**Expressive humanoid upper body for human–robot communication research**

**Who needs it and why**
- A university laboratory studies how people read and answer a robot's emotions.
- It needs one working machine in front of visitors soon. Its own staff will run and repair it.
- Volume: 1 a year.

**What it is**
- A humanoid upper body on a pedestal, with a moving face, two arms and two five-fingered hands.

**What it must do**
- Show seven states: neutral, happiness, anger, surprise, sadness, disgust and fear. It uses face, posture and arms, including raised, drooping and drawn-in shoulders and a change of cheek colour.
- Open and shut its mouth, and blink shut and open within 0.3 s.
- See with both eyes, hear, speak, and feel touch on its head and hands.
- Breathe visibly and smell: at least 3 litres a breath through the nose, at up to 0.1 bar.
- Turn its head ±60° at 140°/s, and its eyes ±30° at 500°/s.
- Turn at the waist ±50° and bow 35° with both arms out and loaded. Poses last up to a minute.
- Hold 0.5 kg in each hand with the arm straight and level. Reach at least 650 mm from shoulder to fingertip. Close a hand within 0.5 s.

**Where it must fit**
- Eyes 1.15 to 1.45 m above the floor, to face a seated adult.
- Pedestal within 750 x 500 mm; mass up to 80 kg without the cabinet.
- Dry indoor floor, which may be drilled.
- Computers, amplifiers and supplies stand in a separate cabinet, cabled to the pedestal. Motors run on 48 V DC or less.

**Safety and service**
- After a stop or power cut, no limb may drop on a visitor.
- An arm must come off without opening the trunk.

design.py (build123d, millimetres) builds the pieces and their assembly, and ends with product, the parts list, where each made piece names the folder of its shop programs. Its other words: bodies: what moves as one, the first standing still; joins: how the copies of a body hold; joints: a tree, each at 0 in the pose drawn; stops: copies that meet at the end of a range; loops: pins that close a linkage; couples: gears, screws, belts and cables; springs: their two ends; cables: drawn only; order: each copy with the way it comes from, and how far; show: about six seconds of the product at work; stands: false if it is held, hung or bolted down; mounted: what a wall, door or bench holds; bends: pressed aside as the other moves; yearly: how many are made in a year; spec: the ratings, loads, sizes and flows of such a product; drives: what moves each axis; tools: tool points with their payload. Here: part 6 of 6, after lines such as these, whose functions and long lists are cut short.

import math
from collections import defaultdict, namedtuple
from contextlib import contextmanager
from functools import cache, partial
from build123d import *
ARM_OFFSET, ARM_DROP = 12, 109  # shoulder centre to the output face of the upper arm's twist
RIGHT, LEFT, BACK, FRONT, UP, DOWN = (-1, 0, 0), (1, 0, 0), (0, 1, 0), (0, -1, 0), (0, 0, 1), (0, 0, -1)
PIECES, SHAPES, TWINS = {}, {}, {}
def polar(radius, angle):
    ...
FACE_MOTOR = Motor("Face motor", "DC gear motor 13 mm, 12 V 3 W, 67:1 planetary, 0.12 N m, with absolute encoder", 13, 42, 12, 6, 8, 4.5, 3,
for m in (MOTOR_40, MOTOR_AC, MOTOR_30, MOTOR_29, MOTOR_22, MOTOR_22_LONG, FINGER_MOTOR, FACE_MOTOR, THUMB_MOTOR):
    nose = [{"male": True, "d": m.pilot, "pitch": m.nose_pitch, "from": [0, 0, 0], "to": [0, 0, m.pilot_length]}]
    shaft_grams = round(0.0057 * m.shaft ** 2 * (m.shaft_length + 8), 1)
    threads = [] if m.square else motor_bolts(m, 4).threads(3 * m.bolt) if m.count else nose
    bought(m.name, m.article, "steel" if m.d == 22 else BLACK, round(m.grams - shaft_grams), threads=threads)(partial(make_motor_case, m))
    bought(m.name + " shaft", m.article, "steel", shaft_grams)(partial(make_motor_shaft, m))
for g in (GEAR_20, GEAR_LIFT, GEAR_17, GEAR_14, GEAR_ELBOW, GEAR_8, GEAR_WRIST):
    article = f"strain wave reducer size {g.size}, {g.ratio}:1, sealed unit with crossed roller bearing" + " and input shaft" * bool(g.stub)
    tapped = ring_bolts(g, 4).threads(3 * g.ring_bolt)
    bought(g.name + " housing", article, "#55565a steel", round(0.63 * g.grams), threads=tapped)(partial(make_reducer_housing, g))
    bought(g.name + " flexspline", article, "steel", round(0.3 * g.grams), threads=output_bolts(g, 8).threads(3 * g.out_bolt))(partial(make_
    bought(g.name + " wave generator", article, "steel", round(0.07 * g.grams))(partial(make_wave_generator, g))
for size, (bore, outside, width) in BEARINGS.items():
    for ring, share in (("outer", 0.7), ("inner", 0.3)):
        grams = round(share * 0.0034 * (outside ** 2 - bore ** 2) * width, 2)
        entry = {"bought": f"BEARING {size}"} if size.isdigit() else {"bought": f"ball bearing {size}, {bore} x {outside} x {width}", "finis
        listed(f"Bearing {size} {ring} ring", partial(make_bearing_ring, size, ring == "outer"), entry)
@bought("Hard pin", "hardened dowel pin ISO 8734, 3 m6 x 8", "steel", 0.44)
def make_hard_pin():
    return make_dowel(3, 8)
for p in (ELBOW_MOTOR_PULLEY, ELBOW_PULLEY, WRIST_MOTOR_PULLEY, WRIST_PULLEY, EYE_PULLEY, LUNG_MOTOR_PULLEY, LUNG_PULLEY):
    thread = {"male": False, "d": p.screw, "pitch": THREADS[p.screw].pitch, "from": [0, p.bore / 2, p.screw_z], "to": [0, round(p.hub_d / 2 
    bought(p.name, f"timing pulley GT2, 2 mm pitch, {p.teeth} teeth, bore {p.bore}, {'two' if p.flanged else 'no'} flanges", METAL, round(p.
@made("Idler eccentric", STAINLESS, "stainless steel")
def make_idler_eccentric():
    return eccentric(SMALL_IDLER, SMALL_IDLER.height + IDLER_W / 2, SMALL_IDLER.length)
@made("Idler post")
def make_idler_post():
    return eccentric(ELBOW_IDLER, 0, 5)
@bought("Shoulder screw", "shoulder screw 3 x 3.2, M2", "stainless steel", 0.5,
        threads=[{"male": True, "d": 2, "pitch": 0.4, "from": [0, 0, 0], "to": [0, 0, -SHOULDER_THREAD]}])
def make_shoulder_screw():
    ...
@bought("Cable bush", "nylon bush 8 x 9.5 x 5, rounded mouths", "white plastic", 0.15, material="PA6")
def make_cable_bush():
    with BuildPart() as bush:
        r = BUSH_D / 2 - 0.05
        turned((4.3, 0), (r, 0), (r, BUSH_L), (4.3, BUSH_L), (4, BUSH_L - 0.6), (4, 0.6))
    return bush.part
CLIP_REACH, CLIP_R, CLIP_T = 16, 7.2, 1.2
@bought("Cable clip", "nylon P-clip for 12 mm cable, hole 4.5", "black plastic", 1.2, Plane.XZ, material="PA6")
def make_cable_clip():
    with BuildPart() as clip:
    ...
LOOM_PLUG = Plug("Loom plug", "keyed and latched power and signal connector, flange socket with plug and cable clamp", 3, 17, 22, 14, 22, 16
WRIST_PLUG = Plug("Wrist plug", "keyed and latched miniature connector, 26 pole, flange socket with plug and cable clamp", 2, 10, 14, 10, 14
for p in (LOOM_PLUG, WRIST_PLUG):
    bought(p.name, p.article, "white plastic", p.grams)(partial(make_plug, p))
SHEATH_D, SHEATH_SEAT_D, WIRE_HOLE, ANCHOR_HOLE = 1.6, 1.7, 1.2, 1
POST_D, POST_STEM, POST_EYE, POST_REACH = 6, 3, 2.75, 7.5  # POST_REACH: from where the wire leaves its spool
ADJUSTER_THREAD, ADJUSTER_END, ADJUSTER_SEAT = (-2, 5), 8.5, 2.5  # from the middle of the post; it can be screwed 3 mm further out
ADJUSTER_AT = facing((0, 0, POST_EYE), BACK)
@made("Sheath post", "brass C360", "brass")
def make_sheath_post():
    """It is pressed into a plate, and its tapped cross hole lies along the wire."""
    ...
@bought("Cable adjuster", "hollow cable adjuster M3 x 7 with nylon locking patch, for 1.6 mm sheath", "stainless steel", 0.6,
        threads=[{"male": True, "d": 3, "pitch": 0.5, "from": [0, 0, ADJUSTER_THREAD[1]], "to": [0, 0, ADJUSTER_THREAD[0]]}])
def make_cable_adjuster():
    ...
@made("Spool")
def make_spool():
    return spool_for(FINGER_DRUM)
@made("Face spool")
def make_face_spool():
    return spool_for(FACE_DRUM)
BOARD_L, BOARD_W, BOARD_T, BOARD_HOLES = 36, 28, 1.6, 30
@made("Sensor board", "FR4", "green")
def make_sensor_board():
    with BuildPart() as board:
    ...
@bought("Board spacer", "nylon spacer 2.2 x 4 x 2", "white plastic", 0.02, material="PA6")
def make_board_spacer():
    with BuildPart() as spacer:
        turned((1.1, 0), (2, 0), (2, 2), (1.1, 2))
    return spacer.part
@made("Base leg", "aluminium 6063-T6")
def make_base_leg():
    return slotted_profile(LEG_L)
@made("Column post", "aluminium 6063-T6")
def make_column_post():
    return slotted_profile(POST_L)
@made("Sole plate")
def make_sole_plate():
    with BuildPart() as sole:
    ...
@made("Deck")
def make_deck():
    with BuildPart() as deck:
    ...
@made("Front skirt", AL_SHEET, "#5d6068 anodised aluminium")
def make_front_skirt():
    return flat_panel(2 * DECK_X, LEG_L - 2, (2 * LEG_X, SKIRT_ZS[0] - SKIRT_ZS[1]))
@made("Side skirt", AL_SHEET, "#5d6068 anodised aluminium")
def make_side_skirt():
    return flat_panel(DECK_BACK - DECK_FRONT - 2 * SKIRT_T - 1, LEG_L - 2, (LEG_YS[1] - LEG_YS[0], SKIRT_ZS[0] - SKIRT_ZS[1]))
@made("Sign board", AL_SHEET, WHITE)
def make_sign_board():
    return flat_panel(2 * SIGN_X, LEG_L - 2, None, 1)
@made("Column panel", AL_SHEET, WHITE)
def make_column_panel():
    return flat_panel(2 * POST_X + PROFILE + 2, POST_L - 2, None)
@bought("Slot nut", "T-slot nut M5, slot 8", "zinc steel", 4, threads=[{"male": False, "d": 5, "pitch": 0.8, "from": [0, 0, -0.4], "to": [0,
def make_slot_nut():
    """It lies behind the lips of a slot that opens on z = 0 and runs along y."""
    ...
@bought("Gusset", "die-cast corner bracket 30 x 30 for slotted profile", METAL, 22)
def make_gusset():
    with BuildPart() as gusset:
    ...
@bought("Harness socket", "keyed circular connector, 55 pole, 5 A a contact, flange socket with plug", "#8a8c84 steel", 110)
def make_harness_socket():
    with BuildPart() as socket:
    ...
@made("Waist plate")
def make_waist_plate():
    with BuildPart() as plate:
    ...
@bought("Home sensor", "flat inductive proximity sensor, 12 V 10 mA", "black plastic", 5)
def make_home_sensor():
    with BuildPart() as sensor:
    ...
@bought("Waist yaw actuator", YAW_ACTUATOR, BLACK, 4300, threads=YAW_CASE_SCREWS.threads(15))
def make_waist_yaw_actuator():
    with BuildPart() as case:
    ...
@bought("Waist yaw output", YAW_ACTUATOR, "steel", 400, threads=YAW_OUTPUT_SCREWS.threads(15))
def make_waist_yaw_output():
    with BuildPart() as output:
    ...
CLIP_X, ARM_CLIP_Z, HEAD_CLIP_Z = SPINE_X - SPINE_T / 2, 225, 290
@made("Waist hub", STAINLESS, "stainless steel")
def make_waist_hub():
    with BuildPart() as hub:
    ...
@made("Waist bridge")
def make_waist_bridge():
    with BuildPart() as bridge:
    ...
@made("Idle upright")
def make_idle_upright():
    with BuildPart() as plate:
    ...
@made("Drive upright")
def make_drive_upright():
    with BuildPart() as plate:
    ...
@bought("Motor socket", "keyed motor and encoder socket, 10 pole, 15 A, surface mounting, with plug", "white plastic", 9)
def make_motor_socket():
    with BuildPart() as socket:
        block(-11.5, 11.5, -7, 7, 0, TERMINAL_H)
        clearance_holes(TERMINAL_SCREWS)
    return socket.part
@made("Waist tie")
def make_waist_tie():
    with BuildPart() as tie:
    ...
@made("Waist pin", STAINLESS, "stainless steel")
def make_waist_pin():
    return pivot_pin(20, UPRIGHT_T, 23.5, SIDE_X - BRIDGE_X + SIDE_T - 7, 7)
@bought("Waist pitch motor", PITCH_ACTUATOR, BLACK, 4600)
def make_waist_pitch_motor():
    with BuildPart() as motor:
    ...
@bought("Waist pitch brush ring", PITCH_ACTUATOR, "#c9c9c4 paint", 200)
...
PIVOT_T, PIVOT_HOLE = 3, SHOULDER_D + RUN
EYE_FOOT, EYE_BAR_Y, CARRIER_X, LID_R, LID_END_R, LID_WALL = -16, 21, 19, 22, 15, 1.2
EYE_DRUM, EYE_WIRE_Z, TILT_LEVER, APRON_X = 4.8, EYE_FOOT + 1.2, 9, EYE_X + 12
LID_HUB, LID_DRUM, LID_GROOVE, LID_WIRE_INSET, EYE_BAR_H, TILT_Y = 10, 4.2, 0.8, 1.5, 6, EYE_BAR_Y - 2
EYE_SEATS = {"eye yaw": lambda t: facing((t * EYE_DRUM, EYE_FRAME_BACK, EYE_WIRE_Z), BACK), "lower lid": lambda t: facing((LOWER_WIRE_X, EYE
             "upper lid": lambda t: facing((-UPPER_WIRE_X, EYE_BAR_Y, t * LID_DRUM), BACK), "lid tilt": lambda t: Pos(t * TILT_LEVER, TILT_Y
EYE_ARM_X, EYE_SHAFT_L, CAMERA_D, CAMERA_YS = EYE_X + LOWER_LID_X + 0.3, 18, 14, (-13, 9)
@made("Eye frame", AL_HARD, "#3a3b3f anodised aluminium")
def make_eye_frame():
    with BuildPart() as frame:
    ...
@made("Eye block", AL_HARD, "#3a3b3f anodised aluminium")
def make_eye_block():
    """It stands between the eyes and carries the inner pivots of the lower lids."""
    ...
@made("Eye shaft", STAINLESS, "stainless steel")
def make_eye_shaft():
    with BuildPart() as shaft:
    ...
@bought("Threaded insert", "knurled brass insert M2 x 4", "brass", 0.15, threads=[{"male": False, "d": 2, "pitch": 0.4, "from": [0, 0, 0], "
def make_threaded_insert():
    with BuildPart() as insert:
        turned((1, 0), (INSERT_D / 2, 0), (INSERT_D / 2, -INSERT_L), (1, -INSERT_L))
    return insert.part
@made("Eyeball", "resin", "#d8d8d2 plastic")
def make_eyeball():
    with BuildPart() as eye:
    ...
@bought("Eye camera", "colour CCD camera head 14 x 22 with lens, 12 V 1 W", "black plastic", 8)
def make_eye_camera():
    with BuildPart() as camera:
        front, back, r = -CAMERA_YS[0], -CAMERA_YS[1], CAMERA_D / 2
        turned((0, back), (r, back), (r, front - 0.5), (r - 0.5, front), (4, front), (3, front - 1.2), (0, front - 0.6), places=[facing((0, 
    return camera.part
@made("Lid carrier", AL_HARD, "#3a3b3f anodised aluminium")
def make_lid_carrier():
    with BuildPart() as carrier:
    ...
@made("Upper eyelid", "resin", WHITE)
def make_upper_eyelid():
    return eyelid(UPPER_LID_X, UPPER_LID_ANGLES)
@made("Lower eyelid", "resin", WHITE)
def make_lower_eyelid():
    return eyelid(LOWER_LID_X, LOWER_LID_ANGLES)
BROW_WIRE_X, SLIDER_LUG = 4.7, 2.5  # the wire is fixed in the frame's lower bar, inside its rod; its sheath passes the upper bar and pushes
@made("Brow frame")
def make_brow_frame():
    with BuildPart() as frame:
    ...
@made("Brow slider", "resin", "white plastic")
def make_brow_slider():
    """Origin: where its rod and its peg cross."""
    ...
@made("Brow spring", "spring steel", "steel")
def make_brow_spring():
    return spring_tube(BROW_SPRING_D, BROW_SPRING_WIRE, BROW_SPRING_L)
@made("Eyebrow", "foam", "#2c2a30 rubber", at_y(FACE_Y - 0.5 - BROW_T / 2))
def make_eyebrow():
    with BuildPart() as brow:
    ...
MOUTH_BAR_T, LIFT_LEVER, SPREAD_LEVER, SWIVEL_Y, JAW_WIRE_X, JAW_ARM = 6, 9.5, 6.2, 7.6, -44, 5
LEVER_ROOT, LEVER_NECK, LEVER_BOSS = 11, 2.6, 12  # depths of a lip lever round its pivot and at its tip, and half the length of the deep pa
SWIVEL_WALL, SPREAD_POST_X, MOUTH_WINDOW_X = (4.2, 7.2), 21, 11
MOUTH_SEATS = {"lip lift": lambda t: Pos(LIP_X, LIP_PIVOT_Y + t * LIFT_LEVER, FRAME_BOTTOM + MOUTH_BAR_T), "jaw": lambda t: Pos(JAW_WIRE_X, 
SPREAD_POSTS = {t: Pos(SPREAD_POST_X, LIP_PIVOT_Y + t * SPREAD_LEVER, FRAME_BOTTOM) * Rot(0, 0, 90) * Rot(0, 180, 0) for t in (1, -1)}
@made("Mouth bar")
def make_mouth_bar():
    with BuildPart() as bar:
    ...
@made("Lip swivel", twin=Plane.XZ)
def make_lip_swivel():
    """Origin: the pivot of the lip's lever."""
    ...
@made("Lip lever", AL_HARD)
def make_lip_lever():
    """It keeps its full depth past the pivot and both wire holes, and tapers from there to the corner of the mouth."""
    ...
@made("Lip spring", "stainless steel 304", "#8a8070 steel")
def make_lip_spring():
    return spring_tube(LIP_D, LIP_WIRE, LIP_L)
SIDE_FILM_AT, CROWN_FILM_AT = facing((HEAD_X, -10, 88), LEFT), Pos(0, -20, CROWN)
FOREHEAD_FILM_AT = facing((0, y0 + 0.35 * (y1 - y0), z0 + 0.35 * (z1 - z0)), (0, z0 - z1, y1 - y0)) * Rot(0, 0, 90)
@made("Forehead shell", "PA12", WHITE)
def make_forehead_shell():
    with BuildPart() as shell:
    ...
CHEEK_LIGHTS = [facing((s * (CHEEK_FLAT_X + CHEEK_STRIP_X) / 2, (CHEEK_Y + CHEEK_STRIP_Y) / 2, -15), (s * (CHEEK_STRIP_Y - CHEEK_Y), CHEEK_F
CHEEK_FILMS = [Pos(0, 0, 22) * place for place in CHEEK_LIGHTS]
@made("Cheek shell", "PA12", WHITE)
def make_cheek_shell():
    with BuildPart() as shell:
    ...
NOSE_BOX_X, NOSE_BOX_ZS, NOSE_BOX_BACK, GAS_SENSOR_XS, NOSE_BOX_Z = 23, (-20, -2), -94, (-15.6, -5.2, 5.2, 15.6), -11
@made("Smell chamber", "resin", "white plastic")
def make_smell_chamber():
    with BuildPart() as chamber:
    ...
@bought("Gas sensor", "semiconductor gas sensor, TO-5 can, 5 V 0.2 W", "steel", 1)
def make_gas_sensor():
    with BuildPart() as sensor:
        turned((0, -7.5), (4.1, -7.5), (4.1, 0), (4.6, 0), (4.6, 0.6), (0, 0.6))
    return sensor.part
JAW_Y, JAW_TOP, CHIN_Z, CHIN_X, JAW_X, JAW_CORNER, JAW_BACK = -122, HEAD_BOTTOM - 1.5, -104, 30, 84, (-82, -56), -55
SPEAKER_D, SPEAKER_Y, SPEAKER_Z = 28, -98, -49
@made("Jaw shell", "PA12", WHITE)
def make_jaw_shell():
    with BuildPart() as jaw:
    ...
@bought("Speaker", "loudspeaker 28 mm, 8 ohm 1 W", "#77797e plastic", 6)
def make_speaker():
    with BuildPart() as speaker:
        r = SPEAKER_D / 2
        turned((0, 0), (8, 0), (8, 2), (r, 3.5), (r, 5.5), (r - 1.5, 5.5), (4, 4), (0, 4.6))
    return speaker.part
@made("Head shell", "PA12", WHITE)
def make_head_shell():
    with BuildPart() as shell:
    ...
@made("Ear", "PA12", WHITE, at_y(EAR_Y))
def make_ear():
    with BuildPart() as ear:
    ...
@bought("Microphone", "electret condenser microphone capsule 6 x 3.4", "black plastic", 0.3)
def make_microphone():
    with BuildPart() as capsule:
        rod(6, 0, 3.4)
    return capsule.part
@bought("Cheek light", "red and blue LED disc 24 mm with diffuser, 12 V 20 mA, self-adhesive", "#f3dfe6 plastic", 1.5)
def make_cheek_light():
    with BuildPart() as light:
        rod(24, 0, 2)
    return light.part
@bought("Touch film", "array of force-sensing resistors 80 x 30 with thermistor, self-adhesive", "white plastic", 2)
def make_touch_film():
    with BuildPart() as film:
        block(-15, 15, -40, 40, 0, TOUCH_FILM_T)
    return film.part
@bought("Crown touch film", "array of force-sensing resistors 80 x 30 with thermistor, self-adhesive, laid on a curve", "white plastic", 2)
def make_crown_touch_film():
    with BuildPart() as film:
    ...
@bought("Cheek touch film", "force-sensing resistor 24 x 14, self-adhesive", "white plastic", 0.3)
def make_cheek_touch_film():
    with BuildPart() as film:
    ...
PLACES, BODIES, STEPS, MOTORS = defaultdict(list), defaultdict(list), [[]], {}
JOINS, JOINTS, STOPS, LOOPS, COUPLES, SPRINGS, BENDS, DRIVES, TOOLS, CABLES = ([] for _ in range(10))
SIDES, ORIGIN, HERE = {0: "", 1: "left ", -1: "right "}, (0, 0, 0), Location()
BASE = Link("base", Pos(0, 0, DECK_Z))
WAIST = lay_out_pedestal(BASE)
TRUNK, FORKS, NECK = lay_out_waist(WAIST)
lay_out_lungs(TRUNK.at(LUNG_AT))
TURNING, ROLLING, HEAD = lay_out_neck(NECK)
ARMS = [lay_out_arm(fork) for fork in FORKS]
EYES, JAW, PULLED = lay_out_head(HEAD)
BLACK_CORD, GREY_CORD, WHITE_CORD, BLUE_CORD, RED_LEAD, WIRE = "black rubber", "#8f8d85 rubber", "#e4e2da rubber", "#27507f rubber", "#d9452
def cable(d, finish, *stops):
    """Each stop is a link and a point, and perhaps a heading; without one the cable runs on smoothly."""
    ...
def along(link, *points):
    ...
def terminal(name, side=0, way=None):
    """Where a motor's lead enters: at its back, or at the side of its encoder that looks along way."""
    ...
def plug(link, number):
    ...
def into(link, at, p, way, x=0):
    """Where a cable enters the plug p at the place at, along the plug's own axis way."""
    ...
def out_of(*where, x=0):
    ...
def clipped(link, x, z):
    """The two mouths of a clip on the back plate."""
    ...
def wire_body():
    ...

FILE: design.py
def wire_arm(arm):
    s, fork, shoulder, upper, forearm, wrist, gimbal, hand = arm.fork.side, arm.fork, *arm[3:9]
    trunk, base = TRUNK.on(s), BASE.on(s)
    nape, armpit, cuff = (fork, FORK_PLUG_AT, LOOM_PLUG), (upper, ARM_PLUG_AT, LOOM_PLUG), (wrist, WRIST_PLUG_AT, WRIST_PLUG)
    low, bight = (trunk, (70, 145, 165)), (base, (135, 295, 230))
    cable(12, BLUE_CORD, plug(base, 3), (base, (100, 250, 130)), bight, (trunk, (110, 230, 60)), low, *clipped(trunk, CLIP_X + CLIP_REACH, ARM_CLIP_Z), (trunk, (88, 160, 305)),
          into(*nape, FRONT))
    cable(9, BLUE_CORD, plug(base, 7), (base, (95, 288, 130)), bight)
    cable(5, BLACK_CORD, low, (trunk, (88, 116, 202)), (trunk, (104, 78, 216)), terminal("shoulder base yaw rotor", s))
    cable(6, BLACK_CORD, out_of(*nape, UP), (fork, (0, 160, -70)), terminal("shoulder lift rotor", s, (0, -1, 0)))
    cable(5, BLACK_CORD, out_of(*nape, UP, x=-8), (fork, (-30, 138, -76)), (fork, (-52, 112, -66)), (fork, (-54, 80, -62)), (arm.cradle, (0, 40, -108)), terminal("shoulder pitch rotor", s, BACK))
    gate = (shoulder, (ARM_OFFSET, 66, -64), FRONT)
    loop = along(fork, (22, 175, -105), (65, 222, -150), (125, 205, -150))  # long enough for the raised arm
    cable(9, GREY_CORD, out_of(*nape, UP, x=6), *loop, (shoulder, (ARM_OFFSET + 8, 135, -84)), gate)
    cable(5, BLACK_CORD, gate, (shoulder, (22, 20, -66)), (shoulder, (36, -25, -48)), (arm.bracket, (40, -44, ROLL_H + 6)), terminal("shoulder roll rotor", s, LEFT))
    cable(7, WHITE_CORD, gate, (shoulder, (0, 42, -68)), (shoulder, (-28, 26, -80)), (upper, (-62, 16, -4)), into(*armpit, RIGHT))
    cable(4, BLACK_CORD, out_of(*armpit, RIGHT), (upper, (-45, 28, -90)), (upper, (-32, 42, -103)), (upper, (-13, 37, -105)), terminal("shoulder twist rotor", s, BACK))
    cable(4, BLACK_CORD, out_of(*armpit, UP), (upper, (-72, 27, -62)), (upper, (-72, 44, -73)), terminal("elbow rotor", s))
    pocket, elbow = (forearm, (0, CAP_PORT_Y - 2, -68), DOWN), (upper, (-46, 38, -150), DOWN)
    cable(6, WHITE_CORD, out_of(*armpit, RIGHT), (upper, (-58, 22, -110)), elbow, (forearm, (-32, 60, -22)), (forearm, (-6, 40, -32)), (forearm, (0, CAP_PORT_Y - 2, -56), DOWN), pocket)
    for name, (link, _) in arm.spools.items():
        x, y, _ = (forearm.frame.inverse() * link.frame).position
        bend = [(forearm, (0.45 * x, 12, -81))] if y < 0 else []
        cable(2.5, GREY_CORD, pocket, *bend, *[(forearm, (x * 0.8, max(y * 0.7, -9), -84))] * (y < 20), terminal(name + " spool", s) if y > 0 else (forearm, (x * 0.75, -12.2, CAP_BOTTOM - 1), DOWN))
    cable(2.5, GREY_CORD, pocket, (forearm, (0, 6, -88)), terminal("wrist twist rotor", s))
    cable(4, WHITE_CORD, elbow, (forearm, (-22, 66, -45)), (forearm, (14, 48, -100)), (forearm, (48, 16, -150)), (wrist, (60, -6, 76)), (wrist, (41, -3, 55)), into(*cuff, LEFT))
    cable(2.5, "#c8662a rubber", out_of(*cuff, UP), (wrist, (54, 4, 46)), terminal("wrist sideways rotor", s))
    cable(2.5, "#d6b83a rubber", out_of(*cuff, FRONT), (wrist, (30, -42, 26)), (gimbal, (12, -54, BEND_Z)), terminal("wrist crank rotor", s))
    board = (hand, (-1, 20, -65.5))
    cable(2, GREY_CORD, out_of(*cuff, LEFT), (wrist, (42, 8, 0)), (hand, (26, 14, -19)), (hand, (8, TENDON_Y, -22)), (hand, (0, TENDON_Y, YOKE_Z), DOWN), (hand, (0, TENDON_Y, THUMB_BOX_TOP), DOWN),
          (*board, DOWN))
    for y in (-1, 1):
        cable(1.2, GREY_CORD, (*board, UP), (hand, (3, 25 + y, -57 + y)), (hand, (THUMB_MOTOR_X, 23 + y, WORM_Z + y)), terminal("thumb rotor", s))
    pad = hand.at(BACK_PAD_AT * Pos(*BACK_PAD_TAIL))
    cable(1, GREY_CORD, (*board, UP), (hand, (5, 24, -58)), (hand, (12.5, 24, -64)), (pad, (-4, 0, -5)), (pad, ORIGIN, UP))
    pad = hand.at(PALM_TOUCH_AT[s] * Pos(0, -TOUCH_PAD / 2))
    cable(1, GREY_CORD, (hand, (-1, 4, -69.5), RIGHT), (hand, (-11, -6, -72)), (pad, (0, -7, -3.5)), (pad, (0, 0, TOUCH_T / 2), BACK))


def wire_fingers(arm):
    """Each sheath dives under the spools, takes the short way round the twist reducer to the sleeve's port, and passes the wrist in a loop."""
    s, forearm, wrist, hand = arm.fork.side, arm.forearm, arm.wrist, arm.hand
    r, y, dive = (JOINT_PULLEY_D + TENDON_D) / 2, s * TENDON_PLANE, 5.5
    for k, (name, start) in enumerate(zip(arm.spools, TENDON_STARTS)):
        links, post = arm.fingers[name], forearm.at(SHEATH_POSTS[k])
        turns = (FINGER_MOTOR_SEATS[k] + 4) % 5 - 2  # fifths of a turn from the port
        side, z = math.copysign(turns != 0, turns), sum(TENDON_PORT_ZS) / 2 + 1.5 - 2 * abs(turns)
        around = {0: [], 1: [(23, 45, z + 1.5)], 2: [(19.5, 116, z + 2), (17, 72, z), (22.5, 24, z)]}[abs(turns)]
        u, v = polar(2.4, 72 * k - 90)
        sheath = [(post, (0, ADJUSTER_END - ADJUSTER_SEAT, POST_EYE), BACK), (post, (0, ADJUSTER_END, POST_EYE), BACK), (post, (0, ADJUSTER_END + dive, POST_EYE + dive), UP),
                  *[(forearm, (*polar(radius, side * angle), height)) for radius, angle, height in around], (forearm, (31, 2.5 * side, z), (1, -0.2 * side, -0.4)),
                  (wrist, (54 + 2 * u, 8 + 2 * v, 46)), (hand, (27 + u, TENDON_Y + 2 + 2 * v, -11 + u)), (hand, (u + 5, TENDON_Y + v, -23.5 + u / 2)),
                  (hand, (u, TENDON_Y + v, HAND_Z), DOWN), (hand, (u / 2 - 1, TENDON_Y + v, THUMB_BOX_TOP - 3))]
        seat_at = links[0].at(Pos(0, y - TENDON_PLANE) * BASE_SEAT)
        if name == "thumb":
            way_out = [(hand, (-9, 5, -62)), (hand, (-19, -3.5, -68))]
            sheath += [*way_out, (seat_at, (0, -8.5 - y, 6.5), BACK)]
        else:
            way_out = [(hand, (-4, (TENDON_Y + FINGERS[name][0]) / 2, -72))]
            sheath += [*way_out, (links[0], (-1.5, y / 2, BASE_FLANGE + 21)), (links[0], (0.4, y * 0.9, BASE_TOP + 3), DOWN)]
        sheath += [(seat_at, ORIGIN, DOWN), (seat_at, (0, 0, -3), DOWN)]
        cable(SHEATH_D, WHITE_CORD, *sheath)
        bare = []  # the tendon takes a full turn round each pulley and is drawn passing it
        for before, link, drop in zip(links, links[1:], (0, *PHALANGES)):
            root = before.at(Pos(0, 0, -drop))
            bare += [(root, (TENDON_WAY[0], y, KNUCKLE + END_WALL), DOWN)] * (before is not links[0]) + [(root, (-r, y, 0), DOWN), (link, (TENDON_WAY[0], y, -KNUCKLE), DOWN)]
        cable(TENDON_D, WIRE, (forearm.at(start)._replace(body=arm.spools[name][0].body), (0, 0, POST_EYE), BACK), *sheath, *bare, (links[-1], (-2, 0, TIP_FLOOR), DOWN), (links[-1], (-2, 0, TIP_RECESS), DOWN))
        if s > 0:  # the three contact films of a finger lie one after another on one pair of leads
            to_finger = [(hand, (-14, -8, -80)), (links[0], (-4, -11, 7))] if name == "thumb" else [(links[0], (-9.5, 3, BASE_FLANGE + 20)), (links[0], (-9, 5, BASE_FLANGE))]
            flank = -1 if name == "thumb" else 1
            for lead, angle in enumerate((96, 106)):
                on_film = lambda link, z, lift=0.3: (link, (*polar(FINGER_D / 2 + FILM_T + lift, flank * angle), -z), DOWN)
                cable(0.6, RED_LEAD, (hand, (-1, 4 + 4 * k + lead, -86), RIGHT), *to_finger, on_film(links[1], 0, 1), on_film(links[1], FILM_START + 2))
                for link, after, length in zip(links[1:], links[2:], PHALANGES):
                    cable(0.6, RED_LEAD, on_film(link, length - FILM_START - 2), on_film(after, 0, 1.5), on_film(after, FILM_START + 2))


def wire_face():
    """Brows have one wire against a spring; all else has two, which pull in turn from the two sides of one spool.

    Each wire runs in a sheath from its adjuster to a seat before what it pulls, and ends in a crimp.
    """
    for name, link, spool in PULLED.values():
        head, eyes = HEAD.on(link.side), EYES.on(link.side).at(Pos(EYE_X, 0))
        middle, lane = FACE_MOTORS[name].position.X, FRAME_FACE - POST_EYE
        for t, start in wire_starts(name).items():
            post = head.at(start * Pos(0, POST_REACH))
            x, _, z = (start * Pos(0, POST_REACH + ADJUSTER_END)).position
            sheath = [(post, (0, ADJUSTER_END - ADJUSTER_SEAT, POST_EYE), BACK), (post, (0, ADJUSTER_END, POST_EYE), BACK)]
            between_spools = [(head, (middle + 0.9 * t, lane, height), DOWN) for height in (FACE_ROWS[0] - 3, FACE_ROWS[0] - 18)]
            if name.startswith("brow"):
                seat_at, depth = link.at(Pos(-BROW_WIRE_X, 0, BROW_WINDOW[1] - BROW_Z - SLIDER_LUG)), 3
                u = BROW_XS[int(name[-1]) - 1] - BROW_WIRE_X
                sheath += [(head, (x, lane - 16, z + 16), FRONT), (head, (u, BROW_Y, BROW_FRAME_ZS[1] + 6), DOWN)]  # the arch gives the slider its stroke
                bare = [(head, (u, BROW_Y, BROW_FRAME_ZS[0]), DOWN)]
            elif name in EYE_SEATS:
                holder = PULLED[SIDES[link.side] + "lid tilt"][1] if name in ("upper lid", "lid tilt") else eyes
                seat_at, depth = holder.at(EYE_SEATS[name](t)), 1.5
                u, _, w = (EYE_AT * Pos(EYE_X, 0) * EYE_SEATS[name](t)).position
                if name == "lid tilt":
                    sheath += along(head, (middle + 1.5 * t, -61, 69), ((middle + u) / 2, -78, 62))
                    bare = [(eyes, (t * TILT_LEVER, TILT_Y, EYE_FOOT - PIVOT_T), DOWN)]
                else:
                    toward = math.copysign(1, u - x)
                    sheath += along(head, (x + 4 * toward, lane - 2, w - 1), ((x + u) / 2 + toward, lane - 2, w - 9), (u - 3 * toward, lane - 1.5, w - 3))  # slack for the eyes' pitch
                    bare = [(link, (u - EYE_X, 0, w - EYE_Z), FRONT)]
            elif name == "lip spread":
                seat_at, depth = head.at(SPREAD_POSTS[t] * ADJUSTER_AT * Pos(0, 0, ADJUSTER_END)), ADJUSTER_SEAT
                sheath += [(head, (x, lane, 14), DOWN), (head, (SPREAD_POST_X - ADJUSTER_END - 6, LIP_PIVOT_Y + t * SPREAD_LEVER, FRAME_BOTTOM + 6 - POST_EYE), DOWN)]
                bare = [(link, (SWIVEL_WALL[1], t * SPREAD_LEVER, FRAME_BOTTOM - LIP_Z - POST_EYE), LEFT)]
            else:
                seat_at, depth = head.at(MOUTH_SEATS[name](t)), 3
                u, v, _ = MOUTH_SEATS[name](t).position
                round_motor = along(head, (u, -70, 5), (u, -79.5, -5)) if name == "lip lift" and t < 0 else []
                sheath += between_spools + [(head, (middle + 0.9 * t, lane, 18), DOWN)] + round_motor
                bare = [(link, (u, v, JAW_TOP - 4) if name == "jaw" else (0, t * LIFT_LEVER, LEVER_ROOT / 2), DOWN)]
            sheath += [(seat_at, ORIGIN, DOWN), (seat_at, (0, 0, -depth), DOWN)]
            cable(SHEATH_D, WHITE_CORD, *sheath)
            cable(WIRE_D, WIRE, (head.at(start)._replace(body=spool.body), (0, 0, POST_EYE), BACK), *sheath, *bare)


def wire_head():
    nape, comb = (NECK, NECK_PLUG_AT, LOOM_PLUG), (HEAD, HEAD_PLUG_AT, LOOM_PLUG)
    crown, bight = (HEAD, (-30, 48, 60), UP), (BASE, (45, 305, 230))
    below, back = clipped(TRUNK, CLIP_X - CLIP_REACH, HEAD_CLIP_Z)
    for number, x in ((5, 5), (6, 38)):
        cable(9, BLACK_CORD, plug(BASE, number), (BASE, (x, 292, 130)), bight)
    cable(12, BLACK_CORD, plug(BASE, 2), (BASE, (35, 255, 130)), bight, (TRUNK, (35, 235, 70)), (TRUNK, (25, 145, 200)), below, back, (TRUNK, (0, 140, 430)), (NECK, (-4, 75, 35)), into(*nape, FRONT))
    cable(10, BLACK_CORD, out_of(*nape, UP, x=-4), (NECK, (-36, 92, 150)), (HEAD, (-48, 72, -30)), (HEAD, (-42, 54, 20)), crown, (HEAD, (-12, 26, 118)), into(*comb, DOWN))
    cable(5, BLACK_CORD, back, (TRUNK, (-10, 128, 390)), (TRUNK, (-44, 80, 455)), terminal("neck pitch rotor", 0, LEFT))
    cable(4, BLACK_CORD, out_of(*nape, LEFT), (NECK, (36, 47, 98)), (NECK, (16, 46, 84)), (NECK, (2, 24, 90)), terminal("neck yaw rotor", 0, BACK))
    cable(4, BLACK_CORD, out_of(*nape, UP, x=7), (NECK, (14, 88, 150)), (TURNING, (6, 116, -42)), terminal("neck roll rotor", 0, (0, -1, 0)))
    cable(4, BLACK_CORD, crown, (HEAD, (-46, 34, 74)), (HEAD, (-66, 14, 50)), (ROLLING, (-66, 4, 14)), terminal("nod rotor"))
    for _, _, spool in PULLED.values():
        x, _, z = spool.world(ORIGIN) - HEAD.world(ORIGIN)
        end, top = FRAME_Y + FACE_MOTOR.length, HEAD_PLUG_AT.position.Z
        cable(2, GREY_CORD, out_of(*comb, UP, x=x / 6), (HEAD, (x / 5, end, top), BACK), (HEAD, (0.6 * x, end + 8 + (top - z) / 4, (top + z) / 2)), terminal(spool.joint))
    window, drop = (HEAD, (-8, -40, 24), FRONT), (HEAD, (-10, 22, 92), DOWN)
    cable(6, GREY_CORD, out_of(*comb, UP, x=-7), (HEAD, (-8, 8, 120)), drop, (HEAD, (-12, -2, 56)), (HEAD, (-10, -22, 32)), window)
    cable(3, GREY_CORD, window, (HEAD, (0, -56, 14)), (HEAD, (12, -68, 1)), terminal("eye pitch rotor"))
    for s in (-1, 1):
        cable(1.2, GREY_CORD, window, (HEAD, (6 * s, -58, 6)), (HEAD, (8 * s, -82, -18)), (JAW, (12 * s, -90, -34)), (JAW, (9 * s, SPEAKER_Y - 2, SPEAKER_Z + 11.5)))
    for x in GAS_SENSOR_XS:
        cable(1.5, GREY_CORD, window, (HEAD, (x / 2, -62, 4)), (HEAD, (x, NOSE_BOX_BACK + 0.6, NOSE_BOX_Z), FRONT))
    tail = lambda film: [(film, (0, 0, -2 * HEAD_WALL), UP), (film, ORIGIN, UP)]
    for film, *way in ((CROWN_FILM_AT, (0, 4, 138)), (FOREHEAD_FILM_AT, (0, 2, 134), (0, -50, 142))):
        cable(1.5, GREY_CORD, (HEAD, (-12, FRAME_Y + 8, 56), BACK), *along(HEAD, (-8, 4, 66), (-2, 20, 104), *way), *tail(HEAD.at(film)))
    for s, board in zip((-1, 1), HEAD_BOARDS):
        head, lungs, neck = HEAD.on(s), TRUNK.at(LUNG_AT).on(s), NECK.on(s)
        eye = PULLED[SIDES[s] + "eye yaw"][1]
        cable(3, GREY_CORD, drop, (HEAD, (8 * s - 6, 4, 58)), (HEAD.at(board), (0, 0, BOARD_T + 5), DOWN))
        cable(1.5, BLACK_CORD, window, (head, (18, -58, 28)), (head, (26, -60, 48)), (head, (33, -69, 53)), (eye, (0, 15, 6), (0, -0.2, -1)), (eye, (0, CAMERA_YS[1], 0), FRONT))
        cable(1.5, GREY_CORD, crown, (head, (40, 30, 62)), (head, (74, EAR_Y, MICROPHONE_Z + 2)), (head, (HEAD_X - 4, EAR_Y, MICROPHONE_Z), LEFT), (head, (101, EAR_Y, MICROPHONE_Z), LEFT))
        cable(1.5, GREY_CORD, (head, (30, FRAME_Y + 8, 56), BACK), (head, (66, -24, 58)), (head, (76, -12, 80)), *tail(head.at(SIDE_FILM_AT)))
        for place in (CHEEK_LIGHTS[0], CHEEK_FILMS[0]):
            cable(1, GREY_CORD, window, (head, (30, -60, 8)), (head, (52, -88, 2)), *tail(head.at(place)))
        fitting = lungs.at(FITTING_AT)
        cable(8, "clear", (fitting, (0, 15, FITTING_H), BACK), (fitting, (0, 42, FITTING_H), BACK), (lungs, (30, 52, LUNG_TOP + 50)), (neck, (14, -38, -20)), (neck, (26, -34, 40)), (neck, (38, -18, 85)),
              (neck, (40, 20, 140)), (head, (54, -14, -58)), (head, (57, -44, -33)), (head, (57, -66, -31)), (head, (53, -88, -21)), (head, (NOSE_BOX_X + 10, -102, NOSE_BOX_Z), RIGHT), (head, (NOSE_BOX_X + 5, -102, NOSE_BOX_Z), RIGHT))


wire_body()
for limb in ARMS:
    wire_arm(limb)
    wire_fingers(limb)
wire_face()
wire_head()

def copies(name):
    return [place * SHAPES[name]() for place in PLACES[name]]


if __name__ == "__main__":
    assembly = Compound(children=[
        *copies("Motor 40"),  # Motor 40
        *copies("Motor 40 shaft"),  # Motor 40 shaft
        *copies("Lift motor"),  # Lift motor
        *copies("Lift motor shaft"),  # Lift motor shaft
        *copies("Motor 30"),  # Motor 30
        *copies("Motor 30 shaft"),  # Motor 30 shaft
        *copies("Motor 29"),  # Motor 29
        *copies("Motor 29 shaft"),  # Motor 29 shaft
        *copies("Motor 22"),  # Motor 22
        *copies("Motor 22 shaft"),  # Motor 22 shaft
        *copies("Long motor 22"),  # Long motor 22
        *copies("Long motor 22 shaft"),  # Long motor 22 shaft
        *copies("Finger motor"),  # Finger motor
        *copies("Finger motor shaft"),  # Finger motor shaft
        *copies("Face motor"),  # Face motor
        *copies("Face motor shaft"),  # Face motor shaft
        *copies("Thumb motor"),  # Thumb motor
        *copies("Thumb motor shaft"),  # Thumb motor shaft
        *copies("Reducer 20 housing"),  # Reducer 20 housing
        *copies("Reducer 20 flexspline"),  # Reducer 20 flexspline
        *copies("Reducer 20 wave generator"),  # Reducer 20 wave generator
        *copies("Lift reducer housing"),  # Lift reducer housing
        *copies("Lift reducer flexspline"),  # Lift reducer flexspline
        *copies("Lift reducer wave generator"),  # Lift reducer wave generator
        *copies("Reducer 17 housing"),  # Reducer 17 housing
        *copies("Reducer 17 flexspline"),  # Reducer 17 flexspline
        *copies("Reducer 17 wave generator"),  # Reducer 17 wave generator
        *copies("Reducer 14 housing"),  # Reducer 14 housing
        *copies("Reducer 14 flexspline"),  # Reducer 14 flexspline
        *copies("Reducer 14 wave generator"),  # Reducer 14 wave generator
        *copies("Elbow reducer housing"),  # Elbow reducer housing
        *copies("Elbow reducer flexspline"),  # Elbow reducer flexspline
        *copies("Elbow reducer wave generator"),  # Elbow reducer wave generator
        *copies("Reducer 8 housing"),  # Reducer 8 housing
        *copies("Reducer 8 flexspline"),  # Reducer 8 flexspline
        *copies("Reducer 8 wave generator"),  # Reducer 8 wave generator
        *copies("Wrist reducer housing"),  # Wrist reducer housing
        *copies("Wrist reducer flexspline"),  # Wrist reducer flexspline
        *copies("Wrist reducer wave generator"),  # Wrist reducer wave generator
        *copies("Bearing 6804 outer ring"),  # Bearing 6804 outer ring
        *copies("Bearing 6804 inner ring"),  # Bearing 6804 inner ring
        *copies("Bearing 6801 outer ring"),  # Bearing 6801 outer ring
        *copies("Bearing 6801 inner ring"),  # Bearing 6801 inner ring
        *copies("Bearing 688 outer ring"),  # Bearing 688 outer ring
        *copies("Bearing 688 inner ring"),  # Bearing 688 inner ring
        *copies("Bearing 686 outer ring"),  # Bearing 686 outer ring
        *copies("Bearing 686 inner ring"),  # Bearing 686 inner ring
        *copies("Bearing 684 outer ring"),  # Bearing 684 outer ring
        *copies("Bearing 684 inner ring"),  # Bearing 684 inner ring
        *copies("Bearing MR128 outer ring"),  # Bearing MR128 outer ring
        *copies("Bearing MR128 inner ring"),  # Bearing MR128 inner ring
        *copies("Bearing F683 outer ring"),  # Bearing F683 outer ring
        *copies("Bearing F683 inner ring"),  # Bearing F683 inner ring
        *copies("Hard pin"),  # Hard pin
        *copies("Elbow motor pulley"),  # Elbow motor pulley
        *copies("Elbow pulley"),  # Elbow pulley
        *copies("Small pulley"),  # Small pulley
        *copies("Wrist pulley"),  # Wrist pulley
        *copies("Eye pulley"),  # Eye pulley
        *copies("Lung motor pulley"),  # Lung motor pulley
        *copies("Lung pulley"),  # Lung pulley
        *copies("Idler eccentric"),  # Idler eccentric
        *copies("Idler post"),  # Idler post
        *copies("Shoulder screw"),  # Shoulder screw
        *copies("Cable bush"),  # Cable bush
        *copies("Cable clip"),  # Cable clip
        *copies("Loom plug"),  # Loom plug
        *copies("Wrist plug"),  # Wrist plug
        *copies("Sheath post"),  # Sheath post
        *copies("Cable adjuster"),  # Cable adjuster
        *copies("Spool"),  # Spool
        *copies("Face spool"),  # Face spool
        *copies("Sensor board"),  # Sensor board
        *copies("Board spacer"),  # Board spacer
        *copies("Base leg"),  # Base leg
        *copies("Column post"),  # Column post
        *copies("Sole plate"),  # Sole plate
        *copies("Deck"),  # Deck
        *copies("Front skirt"),  # Front skirt
        *copies("Side skirt"),  # Side skirt
        *copies("Sign board"),  # Sign board
        *copies("Column panel"),  # Column panel
        *copies("Slot nut"),  # Slot nut
        *copies("Gusset"),  # Gusset
        *copies("Harness socket"),  # Harness socket
        *copies("Waist plate"),  # Waist plate
        *copies("Home sensor"),  # Home sensor
        *copies("Waist yaw actuator"),  # Waist yaw actuator
        *copies("Waist yaw output"),  # Waist yaw output
        *copies("Waist hub"),  # Waist hub
        *copies("Waist bridge"),  # Waist bridge
        *copies("Idle upright"),  # Idle upright
        *copies("Drive upright"),  # Drive upright
        *copies("Motor socket"),  # Motor socket
        *copies("Waist tie"),  # Waist tie
        *copies("Waist pin"),  # Waist pin
        *copies("Waist pitch motor"),  # Waist pitch motor
        *copies("Waist pitch brush ring"),  # Waist pitch brush ring
        *copies("Waist pitch flange"),  # Waist pitch flange
        *copies("Waist pitch gear"),  # Waist pitch gear
        *copies("Waist pitch output"),  # Waist pitch output
        *copies("Idle side plate"),  # Idle side plate
        *copies("Drive side plate"),  # Drive side plate
        *copies("Trunk floor"),  # Trunk floor
        *copies("Spine plate"),  # Spine plate
        *copies("Back plate"),  # Back plate
        *copies("Shoulder deck"),  # Shoulder deck
        *copies("Lung tie"),  # Lung tie
        *copies("Lung bottom plate"),  # Lung bottom plate
        *copies("Lung bearing cap"),  # Lung bearing cap
        *copies("Guide foot"),  # Guide foot
        *copies("Lung top plate"),  # Lung top plate
        *copies("Lung cylinder"),  # Lung cylinder
        *copies("Piston"),  # Piston
        *copies("Piston seal"),  # Piston seal
        *copies("Lid seal"),  # Lid seal
        *copies("Piston bush"),  # Piston bush
        *copies("Ball screw"),  # Ball screw
        *copies("Ball nut"),  # Ball nut
        *copies("Guide rod"),  # Guide rod
        *copies("Lung tie rod"),  # Lung tie rod
        *copies("Lung spacer"),  # Lung spacer
        *copies("Lung motor stool"),  # Lung motor stool
        *copies("Coupling"),  # Coupling
        *copies("Lung shaft"),  # Lung shaft
        *copies("Lung shaft frame"),  # Lung shaft frame
        *copies("Lung belt"),  # Lung belt
        *copies("Air fitting stud"),  # Air fitting stud
        *copies("Port insert"),  # Port insert
        *copies("Air elbow"),  # Air elbow
        *copies("Chest foot"),  # Chest foot
        *copies("Chest bracket"),  # Chest bracket
        *copies("Chest cover"),  # Chest cover
        *copies("Bearing cap"),  # Bearing cap
        *copies("Fork floor"),  # Fork floor
        *copies("Left fork front plate"),  # Left fork front plate
        *copies("Right fork front plate"),  # Right fork front plate
        *copies("Fork rear plate"),  # Fork rear plate
        *copies("Cradle flange"),  # Cradle flange
        *copies("Cradle front cheek"),  # Cradle front cheek
        *copies("Left cradle rear cheek"),  # Left cradle rear cheek
        *copies("Right cradle rear cheek"),  # Right cradle rear cheek
        *copies("Cradle pin"),  # Cradle pin
        *copies("Shoulder pin"),  # Shoulder pin
        *copies("Roll base"),  # Roll base
        *copies("Roll motor plate"),  # Roll motor plate
        *copies("Roll cheek"),  # Roll cheek
        *copies("Left shoulder front plate"),  # Left shoulder front plate
        *copies("Right shoulder front plate"),  # Right shoulder front plate
        *copies("Left shoulder rear plate"),  # Left shoulder rear plate
        *copies("Right shoulder rear plate"),  # Right shoulder rear plate
        *copies("Shoulder floor"),  # Shoulder floor
        *copies("Elbow belt"),  # Elbow belt
        *copies("Pulley sleeve"),  # Pulley sleeve
        *copies("Upper arm plate"),  # Upper arm plate
        *copies("Left upper arm outer plate"),  # Left upper arm outer plate
        *copies("Right upper arm outer plate"),  # Right upper arm outer plate
        *copies("Left upper arm inner plate"),  # Left upper arm inner plate
        *copies("Right upper arm inner plate"),  # Right upper arm inner plate
        *copies("Upper arm cover"),  # Upper arm cover
        *copies("Left elbow drum"),  # Left elbow drum
        *copies("Right elbow drum"),  # Right elbow drum
        *copies("Elbow pin"),  # Elbow pin
        *copies("Forearm cap"),  # Forearm cap
        *copies("Forearm sleeve"),  # Forearm sleeve
        *copies("Standoff"),  # Standoff
        *copies("Finger motor plate"),  # Finger motor plate
        *copies("Wrist belt"),  # Wrist belt
        *copies("Wrist housing"),  # Wrist housing
        *copies("Wrist plate"),  # Wrist plate
        *copies("Left wrist gimbal"),  # Left wrist gimbal
        *copies("Right wrist gimbal"),  # Right wrist gimbal
        *copies("Wrist crank"),  # Wrist crank
        *copies("Wrist link"),  # Wrist link
        *copies("Link bush"),  # Link bush
        *copies("Yoke arm"),  # Yoke arm
        *copies("Yoke base"),  # Yoke base
        *copies("Proximal phalanx"),  # Proximal phalanx
        *copies("Middle phalanx"),  # Middle phalanx
        *copies("Fingertip"),  # Fingertip
        *copies("Finger base"),  # Finger base
        *copies("Proximal contact film"),  # Proximal contact film
        *copies("Middle contact film"),  # Middle contact film
        *copies("Tip contact film"),  # Tip contact film
        *copies("Joint pulley"),  # Joint pulley
        *copies("Finger spring"),  # Finger spring
        *copies("Left palm frame"),  # Left palm frame
        *copies("Right palm frame"),  # Right palm frame
        *copies("Left hand back shell"),  # Left hand back shell
        *copies("Right hand back shell"),  # Right hand back shell
        *copies("Left palm shell"),  # Left palm shell
        *copies("Right palm shell"),  # Right palm shell
        *copies("Touch pad"),  # Touch pad
        *copies("Hand back pad"),  # Hand back pad
        *copies("Palm pad"),  # Palm pad
        *copies("Left thumb gear box"),  # Left thumb gear box
        *copies("Right thumb gear box"),  # Right thumb gear box
        *copies("Thumb pinion"),  # Thumb pinion
        *copies("Thumb spur gear"),  # Thumb spur gear
        *copies("Worm wheel"),  # Worm wheel
        *copies("Worm"),  # Worm
        *copies("Thumb shaft"),  # Thumb shaft
        *copies("Thumb block"),  # Thumb block
        *copies("Neck stand"),  # Neck stand
        *copies("Neck prop"),  # Neck prop
        *copies("Neck drive plate"),  # Neck drive plate
        *copies("Neck idle plate"),  # Neck idle plate
        *copies("Neck pin"),  # Neck pin
        *copies("Neck bridge"),  # Neck bridge
        *copies("Neck column"),  # Neck column
        *copies("Throat plate"),  # Throat plate
        *copies("Neck yaw link"),  # Neck yaw link
        *copies("Neck roll stand"),  # Neck roll stand
        *copies("Neck roll link"),  # Neck roll link
        *copies("Nod motor plate"),  # Nod motor plate
        *copies("Head arm"),  # Head arm
        *copies("Eye belt"),  # Eye belt
        *copies("Face frame"),  # Face frame
        *copies("Left head cheek"),  # Left head cheek
        *copies("Right head cheek"),  # Right head cheek
        *copies("Eye frame"),  # Eye frame
        *copies("Eye block"),  # Eye block
        *copies("Eye shaft"),  # Eye shaft
        *copies("Threaded insert"),  # Threaded insert
        *copies("Eyeball"),  # Eyeball
        *copies("Eye camera"),  # Eye camera
        *copies("Lid carrier"),  # Lid carrier
        *copies("Upper eyelid"),  # Upper eyelid
        *copies("Lower eyelid"),  # Lower eyelid
        *copies("Brow frame"),  # Brow frame
        *copies("Brow slider"),  # Brow slider
        *copies("Brow spring"),  # Brow spring
        *copies("Eyebrow"),  # Eyebrow
        *copies("Mouth bar"),  # Mouth bar
        *copies("Lip swivel"),  # Lip swivel
        *copies("Lip lever"),  # Lip lever
        *copies("Lip spring"),  # Lip spring
        *copies("Forehead shell"),  # Forehead shell
        *copies("Cheek shell"),  # Cheek shell
        *copies("Smell chamber"),  # Smell chamber
        *copies("Gas sensor"),  # Gas sensor
        *copies("Jaw shell"),  # Jaw shell
        *copies("Speaker"),  # Speaker
        *copies("Head shell"),  # Head shell
        *copies("Ear"),  # Ear
        *copies("Microphone"),  # Microphone
        *copies("Cheek light"),  # Cheek light
        *copies("Touch film"),  # Touch film
        *copies("Crown touch film"),  # Crown touch film
        *copies("Cheek touch film"),  # Cheek touch film
        *copies("Countersunk screw M8x25 with thread lock"),  # Countersunk screw M8x25 with thread lock
        *copies("Cap screw M8x25 with thread lock"),  # Cap screw M8x25 with thread lock
        *copies("Cap screw M5x12 with thread lock"),  # Cap screw M5x12 with thread lock
        *copies("Cap screw M5x10 with thread lock"),  # Cap screw M5x10 with thread lock
        *copies("Cap screw M3x10 with thread lock"),  # Cap screw M3x10 with thread lock
        *copies("Button screw M5x8 with thread lock"),  # Button screw M5x8 with thread lock
        *copies("Cap screw M5x16 with thread lock"),  # Cap screw M5x16 with thread lock
        *copies("Countersunk screw M2.5x12 with thread lock"),  # Countersunk screw M2.5x12 with thread lock
        *copies("Cap screw M5x50 with thread lock"),  # Cap screw M5x50 with thread lock
        *copies("Dowel 5x20"),  # Dowel 5x20
        *copies("Cap screw M5x20 with thread lock"),  # Cap screw M5x20 with thread lock
        *copies("Cap screw M6x20 with thread lock"),  # Cap screw M6x20 with thread lock
        *copies("Cap screw M3x20 with thread lock"),  # Cap screw M3x20 with thread lock
        *copies("Cap screw M4x12 with thread lock"),  # Cap screw M4x12 with thread lock
        *copies("Cap screw M6x16 with thread lock"),  # Cap screw M6x16 with thread lock
        *copies("Dowel 3x16"),  # Dowel 3x16
        *copies("Cap screw M3x12 with thread lock"),  # Cap screw M3x12 with thread lock
        *copies("Cap screw M4x16 with thread lock"),  # Cap screw M4x16 with thread lock
        *copies("Cap screw M4x10 with thread lock"),  # Cap screw M4x10 with thread lock
        *copies("Dowel 5x24"),  # Dowel 5x24
        *copies("Dowel 10x20"),  # Dowel 10x20
        *copies("Set screw M3x4 with thread lock"),  # Set screw M3x4 with thread lock
        *copies("Cap screw M3x16 with thread lock"),  # Cap screw M3x16 with thread lock
        *copies("Set screw M3x6 with thread lock"),  # Set screw M3x6 with thread lock
        *copies("Countersunk screw M2x6 with thread lock"),  # Countersunk screw M2x6 with thread lock
        *copies("Cap screw M4x35 with thread lock"),  # Cap screw M4x35 with thread lock
        *copies("Dowel 6x14"),  # Dowel 6x14
        *copies("Cap screw M2.5x10 with thread lock"),  # Cap screw M2.5x10 with thread lock
        *copies("Cap screw M3x8 with thread lock"),  # Cap screw M3x8 with thread lock
        *copies("Dowel 3x12"),  # Dowel 3x12
        *copies("Dowel 8x40"),  # Dowel 8x40
        *copies("Dowel 4x16"),  # Dowel 4x16
        *copies("Cap screw M2.5x12 with thread lock"),  # Cap screw M2.5x12 with thread lock
        *copies("Set screw M3x3 with thread lock"),  # Set screw M3x3 with thread lock
        *copies("Cap screw M3x25 with thread lock"),  # Cap screw M3x25 with thread lock
        *copies("Button screw M3x12 with thread lock"),  # Button screw M3x12 with thread lock
        *copies("Button screw M2.5x6 with thread lock"),  # Button screw M2.5x6 with thread lock
        *copies("Cap screw M2x6 with thread lock"),  # Cap screw M2x6 with thread lock
        *copies("Set screw M2x3 with thread lock"),  # Set screw M2x3 with thread lock
        *copies("Cap screw M2x8 with thread lock"),  # Cap screw M2x8 with thread lock
        *copies("Dowel 4x12"),  # Dowel 4x12
        *copies("Cap screw M2x5 with thread lock"),  # Cap screw M2x5 with thread lock
        *copies("Dowel 2x8"),  # Dowel 2x8
        *copies("Set screw M2x4 with thread lock"),  # Set screw M2x4 with thread lock
        *copies("Set screw M2x6 with thread lock"),  # Set screw M2x6 with thread lock
        *copies("Cap screw M2x12 with thread lock"),  # Cap screw M2x12 with thread lock
        *copies("Dowel 3x22"),  # Dowel 3x22
        *copies("Cap screw M3x6 with thread lock"),  # Cap screw M3x6 with thread lock
        *copies("Dowel 2x14"),  # Dowel 2x14

        *copies("Cap screw M1.6x3 with thread lock"),  # Cap screw M1.6x3 with thread lock
        *copies("Cap screw M2x16 with thread lock"),  # Cap screw M2x16 with thread lock
        *copies("Countersunk screw M3x12 with thread lock"),  # Countersunk screw M3x12 with thread lock
        *copies("Cap screw M2x10 with thread lock"),  # Cap screw M2x10 with thread lock
        *copies("Tapping screw 2.9x9.5"),  # Tapping screw 2.9x9.5
        *copies("Countersunk screw M3x8 with thread lock"),  # Countersunk screw M3x8 with thread lock
        *copies("Countersunk screw M2x8 with thread lock"),  # Countersunk screw M2x8 with thread lock
        *copies("Dowel 3x24"),  # Dowel 3x24
        *copies("Dowel 3x45"),  # Dowel 3x45
        *copies("Dowel 2x12"),  # Dowel 2x12
        *copies("Tapping screw 2.9x13"),  # Tapping screw 2.9x13
        *copies("Cap screw M2.5x50 with thread lock"),  # Cap screw M2.5x50 with thread lock
        *copies("Button screw M2.5x8 with thread lock"),  # Button screw M2.5x8 with thread lock
    ])


def both(**joints):
    return {side + name.replace("_", " "): value for name, value in joints.items() for side in ("left ", "right ")}


def brows(*drops):
    return both(**{f"brow_{number}": -drop for number, drop in enumerate(drops, 1)})


SCENES = [
    (1.0, {"left lung": -70, "left shoulder lift": -10, "right shoulder lift": 17, "left shoulder roll": 18, "right shoulder roll": -4, "eye pitch": -15,
           **both(elbow=45, thumb_swing=0, upper_lid=-30)}),
    (1.3, {"left lung": 70, "waist pitch": -8, "neck pitch": -10, "nod": -12, "jaw": 14, "left shoulder lift": 5, "right shoulder lift": 30, "left wrist sideways": -14,
           **both(shoulder_pitch=50, shoulder_twist=25, shoulder_base_yaw=12, elbow=105, wrist_bend=-35, upper_lid=4, lip_spread=-4)}),
    (1.4, {"left lung": 0, "waist yaw": 35, "waist pitch": 8, "neck pitch": 0, "nod": 0, "neck yaw": -35, "neck roll": 15, "eye pitch": 10, "jaw": 4, "left eye yaw": -25,
           "right eye yaw": 25, "left shoulder lift": -10, "right shoulder lift": 17, "right wrist twist": 50, "left wrist twist": -45, "right wrist sideways": 15,
           "left shoulder roll": 42, "right shoulder roll": 20, **both(shoulder_pitch=75, shoulder_twist=5, shoulder_base_yaw=-8, elbow=40, wrist_bend=15, lip_lift=5, lip_spread=5, lower_lid=12)}),
    (1.1, {"waist yaw": -15, "waist pitch": 20, "neck pitch": 15, "nod": 12, "neck yaw": 20, "neck roll": 0, "jaw": 0, **both(thumb=3, index=22, middle=30, ring=38, little=46), **brows(14, 10, 5, 0),
           **both(eye_yaw=0, upper_lid=-25, lid_tilt=-10, lip_lift=-5, elbow=65, shoulder_twist=22, thumb_swing=20)}),
]
SHOW = [{"move": move, "seconds": seconds} for seconds, move in SCENES] + [{"move": {joint: 0 for _, move in SCENES for joint in move}, "seconds": 1.6}]

product = {
    "name": "Emotion-expressing humanoid upper body",
    "yearly": 1,
    "pieces": {name: entry for name, entry in PIECES.items() if PLACES[name]},
    "bodies": dict(BODIES),
    "joins": JOINS,
    "joints": JOINTS,
    "stops": STOPS,
    "loops": LOOPS,
    "couples": COUPLES,
    "springs": SPRINGS,
    "bends": BENDS,
    "cables": CABLES,
    "drives": DRIVES,
    "tools": TOOLS,
    "order": STEPS[0],
    "show": SHOW,
    "stands": False,  # upright it stands at 15 degrees; the sole is bolted down for a deep bow with both arms out
    "mounted": ["Sole plate-1"],
    "spec": {"grams": 59300 + 13000, "volts": 48,
             "flows": [{"of": "air", "bar": 0.1, "bore": 5, "in": lung.point((CYLINDER_X, FITTING_Y, LUNG_H - 10)), "out": lung.at(FITTING_AT).point((0, 26, FITTING_H))}
                       for lung in (TRUNK.at(LUNG_AT).on(side) for side in (1, -1))]},
}
